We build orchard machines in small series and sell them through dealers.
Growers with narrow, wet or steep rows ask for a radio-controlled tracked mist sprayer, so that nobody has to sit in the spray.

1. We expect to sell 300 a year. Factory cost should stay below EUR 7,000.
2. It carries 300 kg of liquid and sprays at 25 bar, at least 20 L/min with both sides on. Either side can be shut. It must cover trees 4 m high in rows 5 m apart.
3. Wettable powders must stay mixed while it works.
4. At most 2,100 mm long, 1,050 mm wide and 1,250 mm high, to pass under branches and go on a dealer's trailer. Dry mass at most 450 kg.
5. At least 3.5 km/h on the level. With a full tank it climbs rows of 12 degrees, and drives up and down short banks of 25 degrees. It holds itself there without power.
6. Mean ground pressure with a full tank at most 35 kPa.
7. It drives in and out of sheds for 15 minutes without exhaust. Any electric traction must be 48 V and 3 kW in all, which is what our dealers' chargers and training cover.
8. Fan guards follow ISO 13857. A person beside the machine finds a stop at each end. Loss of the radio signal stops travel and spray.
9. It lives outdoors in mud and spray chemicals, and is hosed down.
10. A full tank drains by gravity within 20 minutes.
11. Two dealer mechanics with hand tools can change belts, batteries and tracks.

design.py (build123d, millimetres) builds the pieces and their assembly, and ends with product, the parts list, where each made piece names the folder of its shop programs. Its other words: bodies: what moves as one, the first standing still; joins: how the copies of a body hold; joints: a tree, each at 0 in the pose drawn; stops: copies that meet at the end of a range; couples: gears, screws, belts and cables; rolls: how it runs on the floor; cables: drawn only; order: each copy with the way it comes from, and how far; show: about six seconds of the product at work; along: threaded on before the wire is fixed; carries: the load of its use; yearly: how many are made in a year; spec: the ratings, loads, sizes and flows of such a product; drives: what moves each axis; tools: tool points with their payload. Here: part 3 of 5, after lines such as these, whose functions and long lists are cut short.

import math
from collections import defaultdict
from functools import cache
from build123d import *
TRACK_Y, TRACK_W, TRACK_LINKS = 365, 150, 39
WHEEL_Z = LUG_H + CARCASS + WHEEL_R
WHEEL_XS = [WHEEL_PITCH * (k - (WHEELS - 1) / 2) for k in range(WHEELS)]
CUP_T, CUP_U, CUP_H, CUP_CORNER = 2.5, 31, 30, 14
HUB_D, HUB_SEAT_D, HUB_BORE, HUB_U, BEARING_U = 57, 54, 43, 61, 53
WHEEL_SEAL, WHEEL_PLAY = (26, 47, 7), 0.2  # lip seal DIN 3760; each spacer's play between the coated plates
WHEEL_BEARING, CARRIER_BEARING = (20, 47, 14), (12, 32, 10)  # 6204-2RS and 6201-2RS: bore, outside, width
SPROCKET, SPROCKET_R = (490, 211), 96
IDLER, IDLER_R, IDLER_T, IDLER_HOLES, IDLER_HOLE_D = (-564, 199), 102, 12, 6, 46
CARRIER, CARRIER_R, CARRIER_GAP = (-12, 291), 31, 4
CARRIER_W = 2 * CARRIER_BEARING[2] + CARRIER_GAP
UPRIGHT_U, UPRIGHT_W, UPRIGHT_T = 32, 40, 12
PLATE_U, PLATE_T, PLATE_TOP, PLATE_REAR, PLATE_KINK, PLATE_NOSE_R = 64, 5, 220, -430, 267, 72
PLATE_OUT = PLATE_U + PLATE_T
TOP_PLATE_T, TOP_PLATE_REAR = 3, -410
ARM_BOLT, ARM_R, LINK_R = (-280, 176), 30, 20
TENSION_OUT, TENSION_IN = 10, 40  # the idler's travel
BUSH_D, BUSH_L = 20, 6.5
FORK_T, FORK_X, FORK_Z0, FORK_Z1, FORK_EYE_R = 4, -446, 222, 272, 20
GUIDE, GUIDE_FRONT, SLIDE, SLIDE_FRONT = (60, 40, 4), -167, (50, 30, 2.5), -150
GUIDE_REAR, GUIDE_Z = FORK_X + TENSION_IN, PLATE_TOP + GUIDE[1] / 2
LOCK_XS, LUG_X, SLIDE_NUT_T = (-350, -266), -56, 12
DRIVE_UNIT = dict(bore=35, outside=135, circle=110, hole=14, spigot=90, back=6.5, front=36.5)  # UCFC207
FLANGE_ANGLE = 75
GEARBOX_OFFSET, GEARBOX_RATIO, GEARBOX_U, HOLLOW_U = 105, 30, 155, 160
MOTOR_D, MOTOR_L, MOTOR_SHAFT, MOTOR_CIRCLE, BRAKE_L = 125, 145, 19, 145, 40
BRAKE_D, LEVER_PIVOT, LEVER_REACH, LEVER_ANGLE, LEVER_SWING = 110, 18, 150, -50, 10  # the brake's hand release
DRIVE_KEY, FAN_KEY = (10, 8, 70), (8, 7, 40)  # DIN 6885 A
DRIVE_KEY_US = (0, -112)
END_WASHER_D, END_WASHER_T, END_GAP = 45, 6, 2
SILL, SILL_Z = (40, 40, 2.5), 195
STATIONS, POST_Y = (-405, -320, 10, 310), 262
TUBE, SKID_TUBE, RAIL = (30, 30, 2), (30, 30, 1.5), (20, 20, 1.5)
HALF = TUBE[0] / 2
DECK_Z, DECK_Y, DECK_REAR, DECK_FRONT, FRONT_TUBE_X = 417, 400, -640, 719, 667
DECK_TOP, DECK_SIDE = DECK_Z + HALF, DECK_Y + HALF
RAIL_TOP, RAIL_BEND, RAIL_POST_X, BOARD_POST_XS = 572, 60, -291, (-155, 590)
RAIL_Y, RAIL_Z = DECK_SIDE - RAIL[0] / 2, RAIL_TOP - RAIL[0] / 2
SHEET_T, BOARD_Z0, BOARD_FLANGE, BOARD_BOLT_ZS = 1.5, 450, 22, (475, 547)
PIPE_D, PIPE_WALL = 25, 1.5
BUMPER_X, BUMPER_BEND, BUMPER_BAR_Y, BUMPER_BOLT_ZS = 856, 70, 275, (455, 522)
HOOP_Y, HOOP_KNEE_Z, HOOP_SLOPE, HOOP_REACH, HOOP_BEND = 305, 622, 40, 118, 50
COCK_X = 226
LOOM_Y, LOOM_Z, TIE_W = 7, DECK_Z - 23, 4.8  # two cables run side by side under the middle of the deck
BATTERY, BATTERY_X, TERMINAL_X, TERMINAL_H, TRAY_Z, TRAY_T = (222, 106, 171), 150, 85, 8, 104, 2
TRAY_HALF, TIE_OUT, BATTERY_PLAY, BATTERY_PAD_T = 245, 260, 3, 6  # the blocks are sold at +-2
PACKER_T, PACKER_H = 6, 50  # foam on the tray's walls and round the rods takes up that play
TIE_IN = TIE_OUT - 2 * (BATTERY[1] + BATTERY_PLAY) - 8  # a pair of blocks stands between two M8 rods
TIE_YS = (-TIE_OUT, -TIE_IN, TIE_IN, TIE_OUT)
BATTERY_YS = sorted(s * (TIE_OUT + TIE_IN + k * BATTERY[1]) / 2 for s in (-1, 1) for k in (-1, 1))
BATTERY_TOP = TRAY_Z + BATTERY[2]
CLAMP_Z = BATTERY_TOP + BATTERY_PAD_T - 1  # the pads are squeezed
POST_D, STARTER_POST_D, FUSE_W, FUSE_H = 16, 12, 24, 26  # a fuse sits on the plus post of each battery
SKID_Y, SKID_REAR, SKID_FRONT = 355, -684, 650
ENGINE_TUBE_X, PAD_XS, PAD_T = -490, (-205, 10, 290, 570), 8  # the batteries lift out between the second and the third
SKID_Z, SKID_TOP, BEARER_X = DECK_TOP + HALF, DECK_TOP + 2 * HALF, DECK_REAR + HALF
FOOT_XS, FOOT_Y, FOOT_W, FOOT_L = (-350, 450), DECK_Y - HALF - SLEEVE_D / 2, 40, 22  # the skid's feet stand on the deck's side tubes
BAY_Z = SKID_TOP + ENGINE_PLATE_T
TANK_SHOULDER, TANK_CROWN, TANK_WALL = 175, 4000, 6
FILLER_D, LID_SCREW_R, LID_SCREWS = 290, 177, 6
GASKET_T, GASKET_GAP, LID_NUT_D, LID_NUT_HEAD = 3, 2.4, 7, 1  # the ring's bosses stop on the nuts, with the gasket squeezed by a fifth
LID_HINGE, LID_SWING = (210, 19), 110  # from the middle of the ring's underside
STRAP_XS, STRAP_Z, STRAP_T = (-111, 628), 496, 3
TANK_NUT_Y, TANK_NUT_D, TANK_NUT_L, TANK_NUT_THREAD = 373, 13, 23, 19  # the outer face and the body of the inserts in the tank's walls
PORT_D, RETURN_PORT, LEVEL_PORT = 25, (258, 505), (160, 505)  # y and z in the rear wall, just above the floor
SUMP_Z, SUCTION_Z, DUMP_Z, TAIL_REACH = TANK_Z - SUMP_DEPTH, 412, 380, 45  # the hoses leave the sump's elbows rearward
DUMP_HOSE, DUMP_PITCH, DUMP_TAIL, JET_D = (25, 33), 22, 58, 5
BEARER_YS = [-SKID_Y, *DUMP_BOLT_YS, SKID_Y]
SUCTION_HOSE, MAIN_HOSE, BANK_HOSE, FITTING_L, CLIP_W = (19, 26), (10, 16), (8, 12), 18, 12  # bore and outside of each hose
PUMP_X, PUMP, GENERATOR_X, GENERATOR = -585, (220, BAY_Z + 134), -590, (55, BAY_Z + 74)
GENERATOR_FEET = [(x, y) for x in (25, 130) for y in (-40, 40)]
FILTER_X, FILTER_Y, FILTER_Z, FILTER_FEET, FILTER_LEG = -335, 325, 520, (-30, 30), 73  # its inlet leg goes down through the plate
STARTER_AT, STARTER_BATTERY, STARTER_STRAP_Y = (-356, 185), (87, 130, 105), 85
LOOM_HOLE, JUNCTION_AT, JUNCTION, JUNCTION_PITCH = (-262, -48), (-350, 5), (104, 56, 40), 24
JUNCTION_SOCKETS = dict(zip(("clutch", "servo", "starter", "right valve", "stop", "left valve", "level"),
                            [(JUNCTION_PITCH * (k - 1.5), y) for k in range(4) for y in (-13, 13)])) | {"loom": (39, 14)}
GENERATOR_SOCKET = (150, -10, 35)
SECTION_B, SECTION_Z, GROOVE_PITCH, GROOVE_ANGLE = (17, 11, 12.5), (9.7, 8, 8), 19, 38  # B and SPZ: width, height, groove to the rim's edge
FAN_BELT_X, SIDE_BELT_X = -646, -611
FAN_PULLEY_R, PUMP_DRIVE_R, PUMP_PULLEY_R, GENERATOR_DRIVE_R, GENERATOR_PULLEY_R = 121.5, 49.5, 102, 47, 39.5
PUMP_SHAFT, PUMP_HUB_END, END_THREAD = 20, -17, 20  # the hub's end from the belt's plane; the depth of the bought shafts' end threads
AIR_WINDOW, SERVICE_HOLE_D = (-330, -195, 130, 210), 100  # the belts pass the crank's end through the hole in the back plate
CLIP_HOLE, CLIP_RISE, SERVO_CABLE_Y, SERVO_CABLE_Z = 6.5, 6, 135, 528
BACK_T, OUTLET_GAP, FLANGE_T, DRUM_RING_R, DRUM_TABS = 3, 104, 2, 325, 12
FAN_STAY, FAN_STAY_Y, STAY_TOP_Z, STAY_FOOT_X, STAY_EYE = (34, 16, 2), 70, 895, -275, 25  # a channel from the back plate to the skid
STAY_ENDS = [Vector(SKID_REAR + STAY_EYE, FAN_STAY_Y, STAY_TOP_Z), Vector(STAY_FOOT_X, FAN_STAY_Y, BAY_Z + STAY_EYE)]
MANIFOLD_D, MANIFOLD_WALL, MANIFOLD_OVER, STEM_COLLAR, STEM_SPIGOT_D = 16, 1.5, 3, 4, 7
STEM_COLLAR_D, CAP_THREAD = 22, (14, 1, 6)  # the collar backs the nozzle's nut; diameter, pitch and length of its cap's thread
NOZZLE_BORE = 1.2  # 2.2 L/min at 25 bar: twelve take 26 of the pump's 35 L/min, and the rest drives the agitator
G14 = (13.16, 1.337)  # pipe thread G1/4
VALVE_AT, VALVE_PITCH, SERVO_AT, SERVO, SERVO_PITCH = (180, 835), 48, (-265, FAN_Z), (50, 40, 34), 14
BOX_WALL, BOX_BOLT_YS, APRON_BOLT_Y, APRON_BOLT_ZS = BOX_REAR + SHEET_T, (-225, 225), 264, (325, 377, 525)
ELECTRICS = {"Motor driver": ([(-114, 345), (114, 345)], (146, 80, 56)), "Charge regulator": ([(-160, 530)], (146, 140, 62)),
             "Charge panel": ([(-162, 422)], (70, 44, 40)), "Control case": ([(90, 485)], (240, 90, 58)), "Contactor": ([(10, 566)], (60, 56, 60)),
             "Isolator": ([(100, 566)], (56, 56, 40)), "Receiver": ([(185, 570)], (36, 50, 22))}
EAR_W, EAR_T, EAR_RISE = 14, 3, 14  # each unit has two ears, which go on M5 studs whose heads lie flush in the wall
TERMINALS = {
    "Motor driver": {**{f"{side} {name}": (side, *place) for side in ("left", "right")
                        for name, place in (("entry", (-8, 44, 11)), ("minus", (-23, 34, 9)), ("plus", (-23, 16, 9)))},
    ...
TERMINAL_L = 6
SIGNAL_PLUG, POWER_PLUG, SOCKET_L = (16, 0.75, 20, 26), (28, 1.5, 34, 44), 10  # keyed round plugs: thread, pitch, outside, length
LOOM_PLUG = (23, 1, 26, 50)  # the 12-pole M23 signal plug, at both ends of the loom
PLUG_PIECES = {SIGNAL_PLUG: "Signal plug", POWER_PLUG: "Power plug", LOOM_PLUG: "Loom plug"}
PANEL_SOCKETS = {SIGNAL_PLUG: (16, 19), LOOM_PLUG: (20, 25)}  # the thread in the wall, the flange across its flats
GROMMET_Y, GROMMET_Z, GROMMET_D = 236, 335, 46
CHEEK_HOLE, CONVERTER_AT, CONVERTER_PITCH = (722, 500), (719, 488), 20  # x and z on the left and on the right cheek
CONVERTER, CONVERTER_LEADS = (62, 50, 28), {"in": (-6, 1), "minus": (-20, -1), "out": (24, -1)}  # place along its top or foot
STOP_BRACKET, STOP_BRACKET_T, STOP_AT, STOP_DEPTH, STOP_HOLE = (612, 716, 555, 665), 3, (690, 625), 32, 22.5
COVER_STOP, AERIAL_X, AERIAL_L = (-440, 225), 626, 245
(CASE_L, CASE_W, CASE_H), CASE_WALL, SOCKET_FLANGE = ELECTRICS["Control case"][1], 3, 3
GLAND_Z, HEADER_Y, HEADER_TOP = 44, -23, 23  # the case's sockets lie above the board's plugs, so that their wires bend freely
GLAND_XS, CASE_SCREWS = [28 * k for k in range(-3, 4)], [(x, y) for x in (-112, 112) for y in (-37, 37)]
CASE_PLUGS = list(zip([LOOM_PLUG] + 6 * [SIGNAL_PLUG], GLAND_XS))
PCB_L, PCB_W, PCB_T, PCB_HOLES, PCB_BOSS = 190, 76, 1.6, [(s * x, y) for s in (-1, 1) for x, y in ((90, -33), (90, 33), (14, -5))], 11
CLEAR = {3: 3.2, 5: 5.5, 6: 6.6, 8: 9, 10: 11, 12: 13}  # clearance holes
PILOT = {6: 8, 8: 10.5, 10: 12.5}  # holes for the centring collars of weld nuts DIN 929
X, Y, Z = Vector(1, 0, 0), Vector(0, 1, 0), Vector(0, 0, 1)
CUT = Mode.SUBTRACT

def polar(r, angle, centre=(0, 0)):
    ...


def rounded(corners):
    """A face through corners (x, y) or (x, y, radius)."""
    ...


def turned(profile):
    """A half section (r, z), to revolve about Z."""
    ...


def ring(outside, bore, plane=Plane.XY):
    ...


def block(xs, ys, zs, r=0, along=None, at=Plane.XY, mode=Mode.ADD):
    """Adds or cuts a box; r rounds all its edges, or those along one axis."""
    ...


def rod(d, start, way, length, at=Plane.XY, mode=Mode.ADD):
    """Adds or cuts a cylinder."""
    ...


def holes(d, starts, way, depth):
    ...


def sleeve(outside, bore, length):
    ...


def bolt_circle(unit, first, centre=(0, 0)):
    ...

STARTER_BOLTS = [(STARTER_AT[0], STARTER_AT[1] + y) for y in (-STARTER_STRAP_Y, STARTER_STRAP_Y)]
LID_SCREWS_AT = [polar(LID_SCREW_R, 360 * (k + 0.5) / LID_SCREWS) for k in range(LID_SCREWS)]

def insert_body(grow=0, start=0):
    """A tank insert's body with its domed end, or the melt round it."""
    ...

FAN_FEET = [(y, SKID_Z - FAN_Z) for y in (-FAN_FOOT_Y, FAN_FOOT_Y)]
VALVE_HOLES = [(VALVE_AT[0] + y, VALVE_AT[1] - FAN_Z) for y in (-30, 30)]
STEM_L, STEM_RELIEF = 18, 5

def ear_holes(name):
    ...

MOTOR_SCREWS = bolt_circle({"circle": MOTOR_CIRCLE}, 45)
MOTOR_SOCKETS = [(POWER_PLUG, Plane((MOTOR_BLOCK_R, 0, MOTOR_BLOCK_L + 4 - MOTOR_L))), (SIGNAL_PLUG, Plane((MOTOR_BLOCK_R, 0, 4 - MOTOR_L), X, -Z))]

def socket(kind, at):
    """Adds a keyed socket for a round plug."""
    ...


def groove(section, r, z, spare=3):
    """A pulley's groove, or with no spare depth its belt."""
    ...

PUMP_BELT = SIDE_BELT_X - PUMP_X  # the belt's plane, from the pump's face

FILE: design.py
def make_pump_clutch_hub():
    """The armature, keyed to the pump's crank; the coil draws it against the pulley's face."""
    end, face = PUMP_BELT + PUMP_HUB_END, PUMP_BELT - SECTION_Z[2] - 0.02
    with BuildPart() as part:
        rod(120, X * face, -X, 5)
        rod(30, X * end, X, -15 - end)
        rod(PUMP_SHAFT, X * -15, -X, -18 - end, mode=CUT)
        block((end + 3, -15), (-3, 3), (0, PUMP_SHAFT / 2 + 2.8), mode=CUT)
        rod(CLEAR[6], X * end, X, 3, mode=CUT)
    return part.part


GENERATOR_SEAT = Plane(GENERATOR_SOCKET, Y, X)


def make_generator_stator():
    base = BAY_Z - GENERATOR[1]
    with BuildPart() as part:
        rod(130, (0, 0, 0), X, 150)
        chamfer(part.edges().filter_by(GeomType.CIRCLE), 8)
        block((10, 145), (-54, 54), (base, base + 24), 6, Axis.Z)
        socket(POWER_PLUG, GENERATOR_SEAT)
        rod(84, (20, 0, 0), X, 110, mode=CUT)
        rod(17.1, (0, 0, 0), X, 142, mode=CUT)
        holes(8, [(x, y, base) for x, y in GENERATOR_FEET], Z, 18)
    return part.part


def make_generator_rotor():
    """With the pulley that it is sold with."""
    z, half = SIDE_BELT_X - GENERATOR_X, SECTION_Z[2]
    with BuildPart() as part:
        profile = [(0, z - half), (GENERATOR_PULLEY_R, z - half), *groove(SECTION_Z, GENERATOR_PULLEY_R, z), (GENERATOR_PULLEY_R, z + half),
                   (0, z + half)]
        revolve(rounded([(b, a) for a, b in profile]), Axis.X)
        rod(17, (z, 0, 0), X, 140 - z)
        rod(82, (20.1, 0, 0), X, 109.8)
    return part.part


def make_starter_battery():
    length, width, height = STARTER_BATTERY
    with BuildPart() as part:
        block((-length / 2, length / 2), (-width / 2, width / 2), (0, height), 3)
        for y in (-45, 45):
            rod(STARTER_POST_D, (-31, y, height), Z, TERMINAL_H)
    return part.part


# ======================================================================== bought: liquid circuit
FILTER_HALF, VALVE_INLET, VALVE_OUTLETS = 58, (64, 0, 30), [(s * VALVE_PITCH / 2, 8, 56) for s in (-1, 1)]  # the ends of their hose tails


def make_suction_filter():
    """From the middle of its foot; the liquid rises through the leg and leaves along -X."""
    z, low, tail = FILTER_Z - BAY_Z, SUCTION_Z - BAY_Z, SUCTION_HOSE[0]
    with BuildPart() as part:
        block((-42, 42), (-14, 14), (0, 26), 5, Axis.Z)
        rod(70, (-40, 0, z), X, 80)
        rod(26, (FILTER_LEG, 0, low - 13), Z, z - low + 26)
        for d, mode in ((tail, Mode.ADD), (tail - 3, CUT)):
            rod(d, (-FILTER_HALF, 0, z), X, FILTER_HALF + FILTER_LEG, mode=mode)
            rod(d, (FILTER_LEG, 0, low), -Y, TAIL_REACH, mode=mode)
        rod(20, (FILTER_LEG, 0, low - 10), Z, z - low + 20, mode=CUT)
        rod(60, (-34, 0, z), X, 68, mode=CUT)
        holes(8, [(x, 0, 0) for x in FILTER_FEET], Z, 20)
    return part.part


def make_valve_block():
    """Two solenoid valves on one inlet; z = 0 is its back."""
    with BuildPart() as part:
        block((-48, 48), (-22, 22), (0, 40), 4, Axis.Z)
        for outlet in VALVE_OUTLETS:
            rod(34, (outlet[0], -22, 20), -Y, 36)
            rod(BANK_HOSE[0], outlet, -Z, 16)
        rod(MAIN_HOSE[0], VALVE_INLET, -X, 16)
        holes(8, [(y - VALVE_AT[0], 0, 0) for y, _ in VALVE_HOLES], Z, 17)
    return part.part


def spin_flange():
    """The seat of a spin-welded fitting; z = 0 is the tank's wall."""
    rod(44, (0, 0, 0), Z, 4)
    rod(PORT_D - 0.4, (0, 0, 0), -Z, TANK_WALL)


def tank_fitting(hose, thread=0):
    """Straight hose fitting. thread: the length of a G1/4 nipple inside the tank."""
    with BuildPart() as part:
        spin_flange()
        rod(hose[0], (0, 0, 0), Z, FITTING_L)
        rod(G14[0], (0, 0, 0), -Z, TANK_WALL + thread)
        rod(0.8 * hose[0], Z * FITTING_L, -Z, FITTING_L + TANK_WALL + thread, mode=CUT)
    return part.part


def sump_elbow(hose, drop):
    """Its tail points along +X."""
    with BuildPart() as part:
        spin_flange()
        rod(hose[0] + 6, (0, 0, 0), Z, drop + hose[0] / 2 + 3)
        rod(hose[0], Z * drop, X, TAIL_REACH)
        rod(0.8 * hose[0], Z * -TANK_WALL, Z, TANK_WALL + drop + 0.45 * hose[0], mode=CUT)
        rod(0.8 * hose[0] - 0.5, Z * drop, X, TAIL_REACH, mode=CUT)
    return part.part


AGITATOR_THREAD = 10


def make_agitator():
    """The jet draws four times its own flow in through the windows, and sweeps the tank's floor with it."""
    with BuildPart() as part:
        revolve(turned([(G14[0] / 2, 0), (11.5, 0), (11.5, 110), (10, 110), (5.5, 55), (9, 40), (9, 22), (5, 22), (3.5, 32), (JET_D / 2, 32),
                        (4, AGITATOR_THREAD + 2), (G14[0] / 2, AGITATOR_THREAD + 2)]), Axis.Z)
        block((-12, 12), (-6, 6), (24, 42), 3, Axis.X, mode=CUT)
        rod(7, Z * 22, Z, 10)
        rod(JET_D, Z * 20, Z, 12, mode=CUT)
    return part.part


BALL_R, DUMP_SPOUT = 17, -38


def make_dump_valve():
    """From the middle of its ball. It hangs on its pad; the hose comes from +X, and the spout points down."""
    top, bore, spout = DECK_Z - HALF - DUMP_Z, 0.8 * DUMP_HOSE[0], DUMP_SPOUT
    with BuildPart() as part:
        rod(2 * top - 2, X * -24, X, 48)
        block((-12, 12), (-DUMP_PITCH - 10, DUMP_PITCH + 10), (top - 20, top), 4, Axis.Z)
        rod(DUMP_HOSE[0], X * DUMP_TAIL, -X, DUMP_TAIL)
        block((spout - 14, -24), (-14, 14), (-14, 14), 4, Axis.X)
        rod(DUMP_HOSE[0], X * spout, -Z, 30)
        rod(18, (0, 0, 0), -Z, top + 2)
        Sphere(BALL_R + 0.05, mode=CUT)
        rod(10.1, (0, 0, 0), -Z, top + 2, mode=CUT)
        block((spout - 11, spout + 11), (-11, 11), (-11, 11), mode=CUT)
        rod(bore, X * spout, X, DUMP_TAIL - spout, mode=CUT)
        rod(bore, X * spout, -Z, 30, mode=CUT)
        holes(8, [(0, s * DUMP_PITCH, top) for s in (-1, 1)], -Z, 17)
    return part.part


def make_dump_handle():
    """Ball, stem and lever, shut."""
    low = DUMP_Z + HALF - DECK_Z - 2.2
    with BuildPart() as part:
        Sphere(BALL_R)
        rod(10, (0, 0, 0), -Z, 2 - low)
        block((-9, 9), (-85, 10), (low - 6, low), 8, Axis.Z)
        rod(0.8 * DUMP_HOSE[0], Y * -BALL_R, Y, 2 * BALL_R, mode=CUT)
    return part.part


def hose_clip(hose):
    """z = 0 is the end of the tail."""
    r = hose[1] / 2 + 1
    with BuildPart() as part:
        rod(2 * r, (0, 0, 0), -Z, CLIP_W)
        block((r - 3, r + 5), (-6, 6), (1 - CLIP_W, -1), 2, Axis.Y)
        rod(hose[0], (0, 0, 0), -Z, CLIP_W, mode=CUT)
    return part.part


def make_level_switch():
    with BuildPart() as part:
        rod(24, (0, 0, 0), -Z, 18)
        rod(36, (0, 0, 0), Z, 8)
        rod(18, Z * -70, Z, 88)
    return part.part


def make_level_switch_nut():
    return hexagon(34, 8, 24)


def rivet_nut(d, depth, body, head, head_t):
    """Closed, with a seal under its head; z = 0 is its outer face."""
    with BuildPart() as part:
        rod(head, (0, 0, 0), -Z, head_t)
        rod(body, (0, 0, 0), -Z, depth + 3)
        rod(d, (0, 0, 0), -Z, depth, mode=CUT)
    return part.part


def make_tank_nut():
    """Blind insert; z = 0 is its outer face."""
    with BuildPart() as part:
        rod(20, (0, 0, 0), -Z, 2)
        add(insert_body())
        rod(8, (0, 0, 0), -Z, TANK_NUT_THREAD, mode=CUT)
    return part.part


LEDGE = 7  # in the lid's ring: the basket hangs on it, and lifts out through the open lid


def make_filler_basket():
    r = FILLER_D / 2
    with BuildPart() as part:
        revolve(turned([(0, -180), (r - 30, -180), (r - 0.5, -10), (r - 0.5, 0), (r + 6, 0), (r + 6, 2), (r - 2.5, 2), (r - 2.5, -10), (r - 32, -178),
                        (0, -178)]), Axis.Z)
    return part.part


def make_lid_ring():
    r = FILLER_D / 2
    with BuildPart() as part:
        revolve(turned([(r, 0), (190, 0), (190, 5, 2), (170, 5), (168, 12), (r + 7, 12), (r + 7, LEDGE), (r, LEDGE)]), Axis.Z)
        for spot in LID_SCREWS_AT:
            rod(10, (*spot, 0), -Z, GASKET_GAP - LID_NUT_HEAD)
        holes(CLEAR[5], [(*p, -GASKET_GAP) for p in LID_SCREWS_AT], Z, 10)
    return part.part


def make_lid_gasket():
    with BuildPart() as part:
        extrude(ring(380, FILLER_D + 6), amount=GASKET_T)
        holes(11, [(*p, 0) for p in LID_SCREWS_AT], Z, GASKET_T)
    return part.part


def make_lid_hinge():
    x, z = LID_HINGE
    opened = Plane.XY.location * Location((x, 0, z), (0, LID_SWING, 0))
    with BuildPart() as part:
        block((174, x + 28), (-38, 38), (5, 7))
        for s in (-1, 1):
            block((174, x + 28), (s * 22.2, s * 38), (5, z + 13), 5, Axis.Y)
        rod(8, (x, -40, z), Y, 80)
        block((-14, -2), (-30, 30), (10, 18), at=opened)  # the open lid leans on this bar
    return part.part


def make_tank_lid():
    with BuildPart() as part:
        revolve(turned([(0, 12), (166, 12), (166, 20, 5), (0, 24)]), Axis.Z)
        for s in (-1, 1):
            grip = rounded([(s * 40, 18), (s * 162, 18), (s * 148, 40, 20), (s * 68, 42, 20)])
            extrude(Plane.XZ * grip, amount=26, both=True)
        block((125, 170), (-22, 22), (15, 50), mode=CUT)
    return part.part


def make_lid_arm():
    x, z = LID_HINGE
    with BuildPart() as part:
        block((125, x), (-22, 22), (15, z + 10))
        rod(20, (x, -22, z), Y, 44)
        rod(8.2, (x, -22, z), Y, 44, mode=CUT)
    return part.part


def make_lid_vent():
    with BuildPart() as part:
        rod(70, Z * 20, Z, 22)
        fillet(part.edges().sort_by(Axis.Z)[-1], 4)
        add(make_tank_lid(), mode=CUT)
    return part.part


NOZZLE_HEAD = 66


def make_nozzle():
    """Roll-over nozzle; z runs back from the back plate, +X is outward."""
    with BuildPart() as part:
        with BuildSketch():
            RegularPolygon(11, 6)
        extrude(amount=18)
        rod(14, Z * 18, Z, 32)
        rod(20, Z * 42, Z, 42)
        fillet(part.edges().sort_by(Axis.Z)[-1], 5)
        rod(CAP_THREAD[0], (-30, 0, NOZZLE_HEAD), X, 50 + CAP_THREAD[2])
        rod(19, (17, 0, NOZZLE_HEAD), X, 3)
        rod(19, (-36, 0, NOZZLE_HEAD), X, 12)
        rod(G14[0], (0, 0, 0), Z, STEM_L - BACK_T + 2, mode=CUT)
        rod(4, (0, 0, 0), Z, NOZZLE_HEAD + 2, mode=CUT)
        rod(3, (0, 0, NOZZLE_HEAD), X, 20 + CAP_THREAD[2], mode=CUT)
    return part.part


def make_nozzle_cap():
    with BuildPart() as part:
        rod(22, (20, 0, NOZZLE_HEAD), X, 14)
        chamfer(part.edges().filter_by(GeomType.CIRCLE).sort_by(Axis.X)[-1], 3)
        rod(CAP_THREAD[0], (20, 0, NOZZLE_HEAD), X, CAP_THREAD[2] + 2, mode=CUT)
        rod(NOZZLE_BORE, (20, 0, NOZZLE_HEAD), X, 14, mode=CUT)
    return part.part


def make_manifold_cap():
    with BuildPart() as part:
        rod(MANIFOLD_D + 2.5, Z * -6, Z, 8)
        rod(MANIFOLD_D + 0.2, Z * -6, Z, 6, mode=CUT)
    return part.part


def make_manifold_elbow():
    with BuildPart() as part:
        rod(MANIFOLD_D + 2.5, Z * -6, Z, 26)
        rod(BANK_HOSE[0], Z * 10, X, 28)
        rod(MANIFOLD_D + 0.2, Z * -6, Z, 6, mode=CUT)
        rod(12, (0, 0, 0), Z, 17, mode=CUT)
        rod(6, Z * 10, X, 28, mode=CUT)
    return part.part


def make_drain_cock():
    """Its stud passes through the deck's side tube; z points outward."""
    with BuildPart() as part:
        rod(8, (0, 0, 0), -Z, 42)
        rod(20, (0, 0, 0), Z, 22)
        rod(BANK_HOSE[0], (-24, 0, 12), X, 46)
        rod(7, Z * 12, Y, 18)
        block((-12, 6), (18, 22), (8, 16))
        rod(6, (-24, 0, 12), X, 46, mode=CUT)
    return part.part


def make_board_grip():
    with BuildPart() as part:
        block((-20, 20), (-9, 9), (0, 12), 3, Axis.Z)
        block((-28, 28), (-11, 11), (10, 31), 4)
        rod(CLEAR[6], (0, 0, 0), Z, 31, mode=CUT)
        rod(11, Z * 10, Z, 21, mode=CUT)
    return part.part


# ======================================================================== bought: electrics; z = 0 is the back
def cased(size, pitch):
    """A closed unit with two M5 inserts in its back."""
    width, height, depth = size
    with BuildPart() as part:
        block((-width / 2, width / 2), (-height / 2, height / 2), (0, depth), 5, Axis.Z)
        holes(5, [(s * pitch, 0, 0) for s in (-1, 1)], Z, 10)
    return part.part


JUNCTION_SEATS = {name: (LOOM_PLUG if name == "loom" else SIGNAL_PLUG, Plane((*spot, JUNCTION[2]))) for name, spot in JUNCTION_SOCKETS.items()}


def make_junction_box():
    with BuildPart() as part:
        add(cased(JUNCTION, JUNCTION_PITCH))
        for kind, at in JUNCTION_SEATS.values():
            socket(kind, at)
    return part.part


def make_throttle_servo():
    with BuildPart() as part:
        add(cased(SERVO, SERVO_PITCH))
        rod(9, (0, -SERVO[1] / 2, CLIP_RISE), -Y, TERMINAL_L)
        rod(9, (-10, 8, SERVO[2]), Z, TERMINAL_L)
    return part.part


def terminal(name, lead):
    """The foot of a unit's terminal, and the way that it points."""
    side, along, height, _ = TERMINALS[name][lead]
    way, (width, tall, _) = {"left": X, "right": -X, "top": Y, "foot": -Y}[side], ELECTRICS[name][1]
    return way * (width / 2) + (0, along, height) if way.X else way * (tall / 2) + (along, 0, height), way


def ears(name):
    width = ELECTRICS[name][1][0]
    block((-width / 2 - EAR_W, width / 2 + EAR_W), (EAR_RISE - 8, EAR_RISE + 8), (0, EAR_T), 4, Axis.Z)
    holes(CLEAR[5], [(*p, 0) for p in ear_holes(name)], Z, EAR_T)


def wall_unit(name, fins=0, shoulder=0):
    width, height, depth = ELECTRICS[name][1]
    with BuildPart() as part:
        extrude(rounded([(-width / 2, -height / 2, 3), (width / 2, -height / 2, 3), (width / 2, height / 2, shoulder or 3),
                         (-width / 2, height / 2, shoulder or 3)]), amount=depth)
        for k in range(fins):
            x = (k - (fins - 1) / 2) * (width - 30) / fins
            block((x - 3, x + 3), (-height / 2, height / 2), (depth - 6, depth), mode=CUT)
        ears(name)
        for lead, (*_, d) in TERMINALS[name].items():
            rod(d + 4, *terminal(name, lead), TERMINAL_L)
    return part.part


def make_charge_panel():
    """The charger's socket under its cap, and the gauge's window."""
    depth = ELECTRICS["Charge panel"][1][2]
    with BuildPart() as part:
        add(wall_unit("Charge panel"))
        rod(28, (-17, 0, depth), Z, 8)
        block((3, 30), (-8, 8), (depth - 1, depth), 2, Axis.Z, mode=CUT)
    return part.part


def make_isolator():
    with BuildPart() as part:
        add(wall_unit("Isolator"))
        rod(12.2, Z * 24, Z, 16, mode=CUT)
        rod(18.2, Z * 19.9, Z, 5.2, mode=CUT)
    return part.part


def make_isolator_key():
    with BuildPart() as part:
        rod(18, Z * 20, Z, 5)
        rod(12, Z * 25, Z, 16)
        rod(36, Z * 40.2, Z, 8)
        block((-5, 5), (-22, 22), (46, 66), 3)
    return part.part


def make_converter():
    width, height, depth = CONVERTER
    with BuildPart() as part:
        block((-width / 2, width / 2), (-height / 2, height / 2), (0, depth), 2, Axis.Z)
        for x, up in CONVERTER_LEADS.values():
            rod(9, (x, -up * height / 2, depth / 2), -up * Y, TERMINAL_L)
        holes(8, [(s * CONVERTER_PITCH, 0, 0) for s in (-1, 1)], Z, 14)
    return part.part

def make_control_case():
    x, y = CASE_L / 2, CASE_W / 2
    with BuildPart() as part:
        block((-x, x), (-y, y), (0, CASE_H), 6, Axis.Z)
        block((CASE_WALL - x, x - CASE_WALL), (CASE_WALL - y, y - CASE_WALL), (CASE_WALL, CASE_H), 4, Axis.Z, mode=CUT)
        ears("Control case")
        for spots, d, top in ((CASE_SCREWS, 12, CASE_H), (PCB_HOLES, 7, PCB_BOSS)):
            for spot in spots:
                rod(d, (*spot, 1), Z, top - 1)
        holes(5, [(*p, CASE_H) for p in CASE_SCREWS], -Z, 12)
        holes(3, [(*p, PCB_BOSS) for p in PCB_HOLES], -Z, 8)
        for kind, gx in CASE_PLUGS:
            holes(PANEL_SOCKETS[kind][0] + 0.2, [(gx, -y, GLAND_Z)], Y, CASE_WALL)
    return part.part


def make_tilt_sensor():
    with BuildPart() as part:
        block((-6, 6), (-6, 6), (0, 4))
    return part.part


def make_control_lid():
    with BuildPart() as part:
        block((-CASE_L / 2, CASE_L / 2), (-CASE_W / 2, CASE_W / 2), (CASE_H, CASE_H + CASE_WALL), 6, Axis.Z)
        holes(CLEAR[5], [(*p, CASE_H) for p in CASE_SCREWS], Z, CASE_WALL)
    return part.part


def panel_socket(kind):
    """z = 0 lies on the case's wall. It is sold with short wires and a plug for the board."""
    thread, flats = PANEL_SOCKETS[kind]
    with BuildPart() as part:
        add(hexagon(flats, SOCKET_FLANGE, shank=(thread, 8)))
        socket(kind, Plane.XY.offset(SOCKET_FLANGE))
    return part.part


def make_stop_button():
    with BuildPart() as part:
        rod(22, Z * -STOP_DEPTH, Z, STOP_DEPTH + 15)
        rod(30, (0, 0, 0), Z, 5)
        rod(40, Z * 15, Z, 12)
        fillet(part.edges().sort_by(Axis.Z)[-1], 6)
    return part.part


def make_stop_nut():
    return sleeve(30, 22, 6)


def make_aerial():
    """z = 0 is its seat."""
    with BuildPart() as part:
        revolve(turned([(0, -12), (5, -12), (5, 0), (9, 0), (9, 16), (4.5, 40), (3, AERIAL_L, 2), (0, AERIAL_L)]), Axis.Z)
    return part.part


def make_service_plug():
    """z = 0 is the back plate's face on the air side, so the air presses it home."""
    r = SERVICE_HOLE_D / 2
    with BuildPart() as part:
        revolve(turned([(0, 0), (r - 2, 0), (r - 2, -BACK_T - 3), (r - 0.5, -BACK_T - 3), (r + 0.5, -BACK_T), (r - 0.1, -BACK_T), (r - 0.1, 0),
                        (r + 4, 0), (r + 4, 2), (0, 2)]), Axis.Z)
    return part.part


def make_cable_clip():
    """Its split stem snaps in behind a 3 mm plate; the cable runs along X."""
    r = CLIP_HOLE / 2
    with BuildPart() as part:
        revolve(turned([(0, 2), (0, 0), (r - 1, 0), (r - 1, -7), (r - 0.4, -7), (r + 0.4, -BACK_T), (r - 0.1, -BACK_T), (r - 0.1, 0), (6, 0),
                        (6, 2)]), Axis.Z)
        block((-1, 1), (-4, 4), (-7, 0), mode=CUT)
        extrude(ring(9.5, 5.5, Plane((0, 0, CLIP_RISE), z_dir=X)), amount=3, both=True)
    return part.part


def make_cable_tie():
    """A band through a cross tube on Y and round its lower half, and an eye for the two cables under it."""
    corner, t = 1.5 * TUBE[2], 1.5
    with BuildPart() as part:
        with BuildSketch(Plane.XZ):
            add(rounded([(-HALF - t, t / 2), (-HALF - t, -HALF - t, corner + t), (HALF + t, -HALF - t, corner + t), (HALF + t, t / 2)]))
            add(rounded([(-HALF, -t / 2), (-HALF, -HALF, corner), (HALF, -HALF, corner), (HALF, -t / 2)]), mode=CUT)
        extrude(amount=TIE_W / 2, both=True)
        with BuildSketch(Plane.YZ):
            with Locations((0, LOOM_Z - DECK_Z)):
                SlotCenterToCenter(2 * LOOM_Y, 12 + 2 * t)
                SlotCenterToCenter(2 * LOOM_Y, 12, mode=CUT)
        extrude(amount=TIE_W / 2, both=True)
    return part.part


def grommet(t):
    d = GROMMET_D
    with BuildPart() as part:
        revolve(turned([(d / 2 - 3, -2), (d / 2 + 2, -2), (d / 2 + 2, 0), (d / 2, 0), (d / 2, t), (d / 2 + 2, t), (d / 2 + 2, t + 2),
                        (d / 2 - 3, t + 2)]), Axis.Z)
    return part.part


# ======================================================================== standard parts
# The whole machine shakes: each screw that has no lock nut, jam nut or nylon patch goes in with medium thread locker.
HEXAGON = {5: (8, 3.5, 4.7), 6: (10, 4, 5.2), 8: (13, 5.3, 6.8), 10: (16, 6.4, 8.4), 12: (18, 7.5, 10.8)}  # flats, head, nut
LOCK_NUT = {5: 6.2, 6: 7, 8: 9.2, 12: 14.4}  # height with the nylon ring
WELD_NUT = {6: (11, 5), 8: (14, 6.5), 10: (17, 8)}  # DIN 929
WASHER = {6: (12, 6.4, 1.6), 8: (16, 8.4, 1.6), 10: (20, 10.5, 2), 12: (24, 13, 2.5)}  # outside, bore, thickness
WIDE_WASHER = {5: (15, 5.3, 2), 6: (17, 6.4, 3)}  # DIN 7349
PITCH = {3: 0.5, 5: 0.8, 6: 1, 8: 1.25, 10: 1.5, 12: 1.75}


def hexagon(flats, height, bore=0, shank=(0, 0)):
    with BuildPart() as part:
        with BuildSketch():
            RegularPolygon(flats / 2, 6, major_radius=False)
            if bore:
                Circle(bore / 2, mode=CUT)
        extrude(amount=height)
        if shank[0]:
            rod(shank[0], (0, 0, 0), -Z, shank[1])
    return part.part


def hex_bolt(d, length):
    return hexagon(*HEXAGON[d][:2], shank=(d, length))


def lock_nut(d):
    flats, _, height = HEXAGON[d]
    with BuildPart() as part:
        add(hexagon(flats, height, d))
        extrude(ring(flats - 1, d, Plane.XY.offset(height)), amount=LOCK_NUT[d] - height)
    return part.part


def weld_nut(d):
    """z = 0 lies on the plate; the collar stands in its hole."""
    with BuildPart() as part:
        add(hexagon(*WELD_NUT[d], d))
        extrude(ring(PILOT[d] - 0.2, d), amount=-0.9)
    return part.part


def socket_screw(d, length):
    head, key = {6: (10, 5), 8: (13, 6), 10: (16, 8), 12: (18, 10)}[d]
    with BuildPart() as part:
        rod(head, (0, 0, 0), Z, d)
        chamfer(part.edges().sort_by(Axis.Z)[-1], d / 12)
        rod(d, (0, 0, 0), -Z, length)
        with BuildSketch(Plane.XY.offset(d)):
            RegularPolygon(key / 2, 6, major_radius=False)
        extrude(amount=-0.55 * d, mode=CUT)
    return part.part


def pan_screw(d, length):
    head, height = {3: (5.6, 2.4), 5: (9.5, 3.7)}[d]
    with BuildPart() as part:
        rod(head, (0, 0, 0), Z, height)
        chamfer(part.edges().sort_by(Axis.Z)[-1], height / 2)
        rod(d, (0, 0, 0), -Z, length)
    return part.part


def threaded_rod(d, length, way=-Z):
    with BuildPart() as part:
        rod(d, (0, 0, 0), way, length)
    return part.part


def parallel_key(width, height, length):
    """Along Z, its floor at x = 0."""
    with BuildPart() as part:
        with BuildSketch(Plane.YZ):
            SlotOverall(length, width, rotation=90)
        extrude(amount=height)
    return part.part


# ======================================================================== places, joins and order of assembly
places, bodies, joins, order = defaultdict(list), defaultdict(list), [], []
joints, couples, stops, drives, tyres = [], [], [], [], []
SIDES = {"right": -1, "left": 1}


def copy(piece, origin=(0, 0, 0), z=Z, x=None, body="frame", **joined):
    """Places one more copy of a piece, notes what it is joined to, and gives its name."""
    z = Vector(z)
    places[piece].append(Location(Plane(origin, x_dir=x or (Y if abs(z.X) > 0.9 else X), z_dir=z)))
    name = f"{piece}-{len(places[piece])}"
    bodies[body].append(name)
    for how, others in joined.items():
        joins.extend([name, other, how] for other in ([others] if isinstance(others, str) else others))
    return name


def put(names, way=None, travel=250, path=None):
    step = {"put": [names] if isinstance(names, str) else list(names)}
    if path:
        return step | {"path": [list(move) for move in path]}
    return step | ({"from": list(way), "travel": travel} if way else {})


def fit(piece, spots, way, travel=90, x=None, **more):
    """The step that puts copies with their z along the way that they come from."""
    return put([copy(piece, spot, way, x, **more) for spot in spots], way, travel)


def group(name, steps, way=None, travel=250, path=None):
    return [{"group": name, "steps": steps}, put("@" + name, way, travel, path)]


def hinge(name, at, axis, on="frame", **more):
    joints.append({"name": name, "type": "hinge", "on": on, "moves": name, "at": list(at), "axis": list(axis), **more})


def track_point(s):
    """Gives the point (x, z) at u on one side."""
    return lambda xz, u: Vector(xz[0], s * (TRACK_Y + u), xz[1])


def upright_plate(piece, s, u, t, xz=(0, 0), **more):
    """A plate drawn in (x, z), that fills u to u + t on one side."""
    return copy(piece, (xz[0], max(s * (TRACK_Y + u), s * (TRACK_Y + u + t)), xz[1]), -Y, **more)


def end_screw(spot, way, body):
    return [fit("End washer", [spot], way, 40, body=body), fit("Locking bolt", [spot + way * END_WASHER_T], way, 40, body=body)]


def sleeves(tube, centres, way, piece="Crush sleeve"):
    return fit(piece, [Vector(p) - way * HALF for p in centres], way, 60, weld=tube)


def washered(washer, t, bolt, spots, way, travel=90):
    return [fit(washer, spots, way, travel), fit(bolt, [Vector(p) + way * t for p in spots], way, travel)]


def clips(piece, on, ends, way, x):
    """Hose clips on the tails of one unit; x is the side of their screws."""
    return fit(piece, ends, way, 20, x, clamp=on)


def plug(kind, unit, seat):
    """A round plug on one of a unit's sockets."""
    at = Plane(unit.location * seat.location)
    return fit(PLUG_PIECES[kind], [at.origin], at.z_dir, 12, at.x_dir)


def stay_lug(end, up, plate):
    """A lug that stands on a plate, and its nut."""
    lug = copy("Stay lug", end - up * STAY_EYE, -Y, Y.cross(up), weld=plate)
    return [put(lug, up, 60), fit("Red weld nut M8", [end - Y * PLATE_T], -Y, 12, weld=lug)]


def track_frame(s):
    """One side's weldment: its steps, its inner plate and its guide."""
    at, out = track_point(s), Y * s
    outer = upright_plate("Track plate", s, PLATE_U, PLATE_T)
    top = copy("Top plate", at(((PLATE_KINK + TOP_PLATE_REAR) / 2, PLATE_TOP - TOP_PLATE_T), 0), weld=outer)
    lug = copy("Tension lug", at((LUG_X, GUIDE_Z), 0), X, weld=[top, outer])
    inner = upright_plate("Track plate", s, -PLATE_OUT, PLATE_T, weld=[top, lug])
    guide = copy("Tension guide", at(((GUIDE_REAR + GUIDE_FRONT) / 2, GUIDE_Z), 0), -s * Z, weld=top)
    upright = upright_plate("Carrier upright", s, UPRIGHT_U, UPRIGHT_T, CARRIER, weld=top)
    steps = [put(outer), fit("Weld nut M10", [at(ARM_BOLT, PLATE_U)], -out, weld=outer), put(top, Z), put(lug, -Z), put(inner, -out), put(guide, Z),
             fit("Weld nut M10", [at((x, GUIDE_Z), GUIDE[0] / 2) for x in LOCK_XS], out, weld=guide), put(upright, Z),
             fit("Upright foot", [at((CARRIER[0], PLATE_TOP), UPRIGHT_U + UPRIGHT_T)], Z, x=out, weld=[upright, outer])]
    return steps, inner, guide


def chassis():
    """Track frames, sills, posts, deck and rails are one weldment."""
    (right_steps, right, right_guide), (left_steps, left, left_guide) = track_frame(-1), track_frame(1)
    sills = [copy("Sill", (x, 0, SILL_Z), Z, Y, weld=[right, left]) for x in STATIONS]
    order.extend([*right_steps, put(sills, Y, 700), *group("left track frame", left_steps, Y), put(copy("Battery tray", weld=sills[2:]), Z)])
    post_z = (SILL_Z + SILL[1] / 2 + DECK_Z - HALF) / 2
    posts = [[copy("Deck post", (x, s * POST_Y, post_z), X, Z, weld=sill) for s in (-1, 1)] for x, sill in zip(STATIONS, sills)]
    cross = [copy("Deck cross tube", (x, 0, DECK_Z), Z, Y, weld=pair) for x, pair in zip(STATIONS, posts)]
    bearer = copy("Skid bearer", (BEARER_X, 0, DECK_Z), Z, Y)
    front = copy("Front cross tube", (FRONT_TUBE_X, 0, DECK_Z), Z, Y)
    tubes = [copy("Deck side tube", ((DECK_REAR + DECK_FRONT) / 2, s * DECK_Y, DECK_Z), weld=[*cross, bearer, front]) for s in (-1, 1)]
    order.extend([fit("Weld nut M8", [(BATTERY_X, y, TRAY_Z - TRAY_T) for y in TIE_YS], -Z, weld="Battery tray-1"),
                  put(sum(posts, []), Z), put(cross, Z), put(tubes[0], -Y), put([bearer, front], Z), put(tubes[1], Y),
                  sleeves(bearer, [(BEARER_X, y, DECK_Z) for y in BEARER_YS], Z),
                  sleeves(front, [(FRONT_TUBE_X, y, DECK_Z) for y in BOX_BOLT_YS], X, "Threaded sleeve")])
    for s, tube in zip((-1, 1), tubes):
        rear, fore = (copy("Board post", (x, s * DECK_Y, (DECK_TOP + RAIL_TOP) / 2), -s * X, Z, weld=tube) for x in BOARD_POST_XS)
        stub = copy("Rail post", (RAIL_POST_X, s * RAIL_Y, (DECK_TOP + RAIL_TOP - RAIL[0]) / 2), X, Z, weld=tube)
        plate = copy("Bumper plate", (DECK_FRONT, s * DECK_Y, 0), X, weld=tube)
        order.extend([sleeves(tube, [(x, s * DECK_Y, DECK_Z) for x in (*STRAP_XS, COCK_X)], s * Y),
                      fit("Square cap", [(DECK_REAR, s * DECK_Y, DECK_Z)], -X, weld=tube),
                      put([rear, fore, stub], Z),
                      sleeves(tube, [(x, s * FOOT_Y, DECK_Z) for x in FOOT_XS], Z, "Threaded sleeve"),
                      *(sleeves(post, [(x, s * DECK_Y, z) for z in BOARD_BOLT_ZS], s * Y, "Threaded sleeve")
                        for x, post in zip(BOARD_POST_XS, (rear, fore))),
                      put(copy("Engine rail", (DECK_REAR + RAIL[0] / 2, s * RAIL_Y, DECK_TOP), weld=[tube, stub, rear]), Z), put(plate, X),
                      fit("Weld nut M8", [(DECK_FRONT, s * DECK_Y, z) for z in BUMPER_BOLT_ZS], -X, 60, weld=plate),
                      put(copy("Front rail", ((DECK_FRONT + BOARD_POST_XS[1] + HALF) / 2, s * RAIL_Y, RAIL_Z), weld=[fore, plate]), Z)])
    foot = Vector(FRONT_TUBE_X + HALF + PIPE_D / 2, 0, DECK_Z - HALF)
    hoop = copy("Front hoop", foot, weld=front)
    order.extend([put(copy("Stop bracket", weld="Front rail-2"), Y), put(copy("Right stop bracket", weld="Front rail-1"), -Y), put(hoop, X),
                  fit("Round cap", [foot + s * HOOP_Y * Y for s in (-1, 1)], -Z, weld=hoop),
                  fit("Tie rod", [p + Z * 14 for p in TIE_NUTS], Z, 400),
                  {"put": [copy("Cable tie", (x, 0, DECK_Z), tie=tube) for x, tube in zip(STATIONS[2:], cross[2:])], "in_place": "tied"}])
    return right_guide, left_guide


def wheel(name, s, xz, carrier, idler=False):
    """A road wheel or an idler on its axle: its steps, and the copy that the track lies on."""
    at, out, width = track_point(s), Y * s, WHEEL_BEARING[2]
    hub = copy("Wheel hub", at(xz, 0), out, body=name)
    rims = [(copy("Idler disc", at(xz, 0), out, body=name, weld=hub), out)] if idler else \
        [(copy("Wheel cup", at(xz, k * CUP_U), out * k, body=name, weld=hub), out * k) for k in (1, -1)]
    axle = copy("Wheel axle", at(xz, 0), out, body=carrier)
    bearings = [put([copy("Wheel bearing outer ring", at(xz, k * (BEARING_U - width)), out * k, body=name, press=hub),
                     copy("Wheel bearing inner ring", at(xz, k * (BEARING_U - width)), out * k, body=carrier)], out * k, 60) for k in (1, -1)]
    hinge(name, at(xz, 0), Y, carrier)
    return [put(hub), *(put(rim, way, 100) for rim, way in rims), bearings[0], put(axle, -out, 150), bearings[1],
            *(fit("Wheel seal", [at(xz, k * (HUB_U - WHEEL_SEAL[2]))], out * k, 30, body=name, press=hub) for k in (1, -1)),
            *(fit("Wheel spacer", [at(xz, k * BEARING_U)], out * k, 30, body=carrier) for k in (1, -1))], rims[0][0]


def road_wheels(side, s):
    rolling = {}
    for k, x in enumerate(WHEEL_XS, 1):
        name = f"{side} road wheel {k}"
        steps, rolling[name] = wheel(name, s, (x, WHEEL_Z), "frame")
        order.extend(group(name, steps, -Z, 200))
    at, out, spots = track_point(s), Y * s, [(x, WHEEL_Z) for x in WHEEL_XS[1:]]
    order.extend([put([copy("Screw M12x25", at(p, -PLATE_OUT), -out) for p in spots], path=[-out * 30, -Z * 200]),
                  fit("Washer M12", [at(p, PLATE_OUT) for p in spots], out),
                  fit("Screw M12x25", [at(p, PLATE_OUT + 2.5) for p in spots], out)])
    return rolling


def tensioner(side, s, guide):
    at, out, slider, screw, idler = track_point(s), Y * s, f"{side} tensioner", f"{side} tension screw", f"{side} idler"
    bolt = copy("Tension bolt", at((LUG_X + UPRIGHT_T + 0.1, GUIDE_Z), 0), X, body=screw)
    order.extend([put(bolt, X, 140), *(fit("Thin nut M12", [at((LUG_X - 0.1 - 6 * k, GUIDE_Z), 0)], -X, 420, body=screw) for k in (0, 1))])
    fork = copy("Idler fork", at((0, 0), 0), body=slider)
    rib = copy("Fork rib", at((FORK_X - FORK_T, GUIDE_Z), 0), body=slider, weld=fork)
    slide = copy("Tension slide", at(((SLIDE_FRONT + FORK_X) / 2, GUIDE_Z), 0), body=slider, weld=fork)
    block_nut = copy("Slide nut", at((SLIDE_FRONT, GUIDE_Z), 0), X, body=slider, weld=slide)
    joints.append({"name": slider, "type": "slide", "on": "frame", "moves": slider, "at": list(at((SLIDE_FRONT, GUIDE_Z), 0)), "axis": list(X),
                   "range": [-TENSION_OUT, TENSION_IN]})
    steps, disc = wheel(idler, s, IDLER, slider, idler=True)
    order.extend(group(slider, [put(fork), put(rib, -X), put(slide, X), put(block_nut, X), *group(idler, steps, -X)], -X, 400))
    arm, first = upright_plate("Idler arm", s, PLATE_OUT, PLATE_T), (WHEEL_XS[0], WHEEL_Z)
    order.extend([put(arm, out), put(upright_plate("Idler link", s, -PLATE_OUT - PLATE_T, PLATE_T), -out, 12)])
    face, leg = PLATE_OUT + PLATE_T, PLATE_U + FORK_T
    bushes = []
    for k in (1, -1):
        bushes.append(fit("Slide bush", [at(IDLER, k * leg)], out * k, body=slider))
        order.extend([bushes[-1], fit("Washer M12", [at(IDLER, k * (leg + BUSH_L))], out * k, body=slider),
                      fit("Screw M12x30", [at(IDLER, k * (leg + BUSH_L + 2.5))], out * k, body=slider),
                      fit("Washer M12", [at(first, k * face)], out * k), fit("Screw M12x30", [at(first, k * (face + 2.5))], out * k)])
    jams = fit("Thin nut M10", [at((x, GUIDE_Z), GUIDE[0] / 2 + WELD_NUT[10][1]) for x in LOCK_XS], out)
    locks = fit("Bolt M10x20", [at((x, GUIDE_Z), SLIDE[0] / 2 + 20) for x in LOCK_XS], out)
    order.extend([fit("Bolt M10x20", [at(ARM_BOLT, face)], out), jams, locks])
    turns = 360 / PITCH[12]
    hinge(screw, at((LUG_X, GUIDE_Z), 0), X, range=[-TENSION_IN * turns, TENSION_OUT * turns], holds_by=[locks["put"][0], slide])
    couples.append({"follows": slider, "drive": screw, "ratio": -1 / turns, "between": [block_nut, bolt]})
    stops.extend([{"joint": slider, "at": TENSION_IN, "between": [fork, guide]},
                  {"joint": slider, "at": -TENSION_OUT, "between": [bushes[0]["put"][0], arm]}])
    return {idler: disc}


def carrier_roller(side, s):
    at, out, name, width = track_point(s), Y * s, f"{side} carrier", CARRIER_BEARING[2]
    middle = UPRIGHT_U + UPRIGHT_T + CARRIER_GAP + CARRIER_W / 2
    roller = copy("Carrier roller", at(CARRIER, middle), out, body=name)
    bearings = [put([copy("Carrier bearing outer ring", at(CARRIER, middle + k * CARRIER_GAP / 2), out * k, body=name, press=roller),
                     copy("Carrier bearing inner ring", at(CARRIER, middle + k * CARRIER_GAP / 2), out * k)], out * k, 30) for k in (-1, 1)]
    steps = [put(roller), bearings[0], fit("Carrier spacer", [at(CARRIER, middle - CARRIER_GAP / 2)], out, 30), bearings[1],
             fit("Screw M12x40", [at(CARRIER, middle + CARRIER_W / 2)], out, 60),
             put(copy("Carrier spacer", at(CARRIER, UPRIGHT_U + UPRIGHT_T), out), -out, 30)]
    order.extend(group(name, steps, out, 80))
    hinge(name, at(CARRIER, middle), Y)
    return {name: roller}


def motor_face(s):
    """x points to the motor's terminal block, forward."""
    return Plane(track_point(s)(polar(GEARBOX_OFFSET, FLANGE_ANGLE, SPROCKET), -GEARBOX_U), X.rotate(Axis.Y, 90 - FLANGE_ANGLE), Y * s)


def track_drive(side, s):
    at, out, name, motor = track_point(s), Y * s, f"{side} sprocket", f"{side} motor"
    lean = Vector(math.cos(math.radians(FLANGE_ANGLE)), 0, math.sin(math.radians(FLANGE_ANGLE)))
    centre, face = at(SPROCKET, 0), motor_face(s)
    gears = [copy("Gearbox case", centre, out, lean), copy("Gearbox input", face.origin, out, lean, motor),
             copy("Gearbox output", centre, out, X, name)]
    lever, pivot, release = X.rotate(Axis.Y, -LEVER_ANGLE), face.origin - out * (MOTOR_L + LEVER_PIVOT), f"{side} brake release"
    machine = [copy("Motor stator", face.origin, out, motor_face(s).x_dir), copy("Motor rotor", face.origin, out, lean, motor),
               copy("Motor brake", face.origin, out, lever), copy("Brake lever", pivot, out, lever, release)]
    hinge(release, pivot, out.cross(lever), range=[0, LEVER_SWING], holds_by=machine[2:])
    bolts = bolt_circle(DRIVE_UNIT, FLANGE_ANGLE, SPROCKET)
    steps = [put(gears), put(machine, -out, 80),
             fit("Screw M8x20", [face.from_local_coords((*p, -10)) for p in MOTOR_SCREWS], -out, 100),
             *(plug(kind, motor_face(s), seat) for kind, seat in MOTOR_SOCKETS)]
    order.extend([*group(f"{side} gear motor", steps, path=[-out * 30, X * 400]),
                  put([copy("Screw M12x25", at(p, -PLATE_U), out) for p in bolts], path=[out * 50, X * 450])])
    nuts = [(p, (at(p, 0) - centre).normalized()) for p in bolts]  # the bearing's spigot keeps them from turning
    sprocket = copy("Sprocket", centre, out, X, name)
    floor = DRIVE_UNIT["bore"] / 2 + 3 - DRIVE_KEY[1]
    steps = [put(copy("Drive shaft", centre, out, X, name)), put([copy("Drive key", at(SPROCKET, u) + X * floor, out, X, name) for u in DRIVE_KEY_US],
                                                                 X, 40)]
    order.extend([put(sprocket, X, 300), *group(f"{side} drive shaft", steps, out, 320), *end_screw(at(SPROCKET, -HOLLOW_U), -out, name),
                  put([copy("Drive bearing housing", at(SPROCKET, PLATE_OUT), out, lean),
                       copy("Drive bearing insert", at(SPROCKET, PLATE_OUT), out, X, name)], out, 80),
                  fit("Washer M12", [at(p, PLATE_OUT + 10) for p in bolts], out), fit("Bolt M12x35", [at(p, PLATE_OUT + 12.5) for p in bolts], out),
                  *(put(copy("Lock nut M12", at(p, PLATE_U), -out, way.cross(Y)),
                        path=[-out * 20, Z * math.copysign(45, way.Z), X * 400]) for p, way in nuts)])
    hinge(name, centre, Y)
    hinge(motor, face.origin, Y)
    couples.append({"follows": motor, "drive": name, "ratio": -GEARBOX_RATIO, "between": gears[1:], "unit": True})
    # 1.5 kW at 3000 rpm is 4.8 N m at 37 A; x 30 x 0.92 gives 130 N m, and 320 at the driver's 90 A. With a full tank, 130 N m climb
    # 16 degrees without a limit in time; 30 degrees ask 200 N m for a short while. The brake holds 240 N m, against 170 on that slope,
    # and with the rotors' inertia stops the full machine at 0.45 g, where 0.55 g lift its rear. Over 10 degrees it goes down in reverse.
    drives.append({"joint": name, "by": machine[:2], "rated": 130, "peak": 320, "speed": 600, "brake": True})
    tyres.append([name, sprocket])
    return name, sprocket


def running_gear(guides):
    rolling = {side: road_wheels(side, s) | tensioner(side, s, guide) | carrier_roller(side, s) for (side, s), guide in zip(SIDES.items(), guides)}
    for side, s in SIDES.items():
        drive, sprocket = track_drive(side, s)
        track = copy("Track", (0, s * TRACK_Y, 0), -Y)
        order.append({"put": [track], "in_place": "wound"})
        couples.extend({"follows": name, "drive": drive, "between": [rim, sprocket], "belt": track} for name, rim in rolling[side].items())


TIE_NUTS = [Vector(BATTERY_X, y, CLAMP_Z + PLATE_T) for y in TIE_YS]
BATTERY_MINUS, BATTERY_PLUS = (Vector(BATTERY_X + TERMINAL_X, y, BATTERY_TOP) for y in (BATTERY_YS[0], BATTERY_YS[-1]))


def traction_battery():
    """The blocks go in from above. To change them the empty tank is lifted off; they pass between the cross tubes of deck and skid."""
    blocks, clamp = [copy("Battery", (BATTERY_X, y, TRAY_Z)) for y in BATTERY_YS], copy("Battery clamp", (BATTERY_X, 0, CLAMP_Z))
    pads = [copy("Battery pad", (BATTERY_X, s * (TIE_OUT + TIE_IN) / 2, CLAMP_Z - BATTERY_PAD_T), Z, Y, glue=clamp) for s in (-1, 1)]
    wall = BATTERY[0] / 2 + BATTERY_PLAY
    order.extend([*(fit("Wall packer", [(BATTERY_X - s * wall, 0, TRAY_Z + PACKER_H)], s * X, 30, glue="Battery tray-1") for s in (-1, 1)),
                  put([copy("Rod packer", (BATTERY_X, y, TRAY_Z), glue=f"Tie rod-{k}") for k, y in enumerate(TIE_YS, 1)], Z, 250),
                  *(put(battery, Z, 500) for battery in blocks),
                  *group("battery clamp", [put(clamp), put(pads, -Z, 30)], Z, 350), fit("Lock nut M8", TIE_NUTS, Z, 350),
                  fit("Main fuse", [BATTERY_PLUS], Z, 350, clamp=blocks[-1]), fit("Battery sensor", [BATTERY_MINUS], Z, 350, clamp=blocks[0])])


def skid():
    rails = [copy("Skid rail", ((SKID_REAR + SKID_FRONT) / 2, s * SKID_Y, SKID_Z)) for s in (-1, 1)]
    rear = copy("Skid rear tube", (SKID_REAR + HALF, 0, SKID_Z), Z, Y, weld=rails)
    cross = [copy("Skid cross tube", (x, 0, SKID_Z), Z, Y, weld=rails) for x in (ENGINE_TUBE_X, *PAD_XS)]
    plate = copy("Engine plate", (0, 0, SKID_TOP), weld=[*rails, rear, *cross[:2]])
    return [put(rails[0]), put([rear, *cross], Z), put(rails[1], Y),
            sleeves(rear, [(SKID_REAR + HALF, y, SKID_Z) for y, _ in FAN_FEET], -X, "Red threaded sleeve"),
            *(sleeves(rail, [(BEARER_X, s * SKID_Y, SKID_Z)], Z, "Skid sleeve") for s, rail in zip((-1, 1), rails)),
            *(fit("Skid foot", [(x, s * (SKID_Y + HALF), DECK_TOP) for x in FOOT_XS], Z, 20, s * Y, weld=rail) for s, rail in zip((-1, 1), rails)),
            *(fit("Skid cap", [(x, s * SKID_Y, SKID_Z)], way, weld=rail) for s, rail in zip((-1, 1), rails)
              for x, way in ((SKID_REAR, -X), (SKID_FRONT, X))),
            put(plate, Z), fit("Red weld nut M8", [(*p, SKID_TOP) for p in STARTER_BOLTS], -Z, weld=plate), *stay_lug(STAY_ENDS[1], Z, plate),
            put([copy("Tank pad", (x, 0, SKID_TOP), Z, Y, glue=tube) for x, tube in zip(PAD_XS, cross[1:])], Z)]


ENGINE_PARTS = ["Engine block", "Rocker cover", "Air guide", "Silencer", "Air cleaner", "Carburettor", "Engine shroud", "Starter grip", "Oil plug",
                "Fuel tank", "Filler neck", "Fuel cap", "Choke knob", "Throttle plate"]
PUMP_PARTS = ["Pump case", "Pump head", "Air chamber", "Pressure gauge", "Regulator knob", "Clutch coil"]


PUMP_AT, FILTER_AT = Vector(PUMP_X, *PUMP), Vector(FILTER_X, FILTER_Y, FILTER_Z)
FILTER_INLET = Vector(FILTER_X + FILTER_LEG, FILTER_Y - TAIL_REACH, SUCTION_Z)
STARTER_MINUS, STARTER_PLUS = (Vector(STARTER_AT[0] - 31, STARTER_AT[1] + y, BAY_Z + STARTER_BATTERY[2]) for y in (-45, 45))
VALVES = Plane((SKID_REAR, *VALVE_AT), x_dir=Y, z_dir=X)
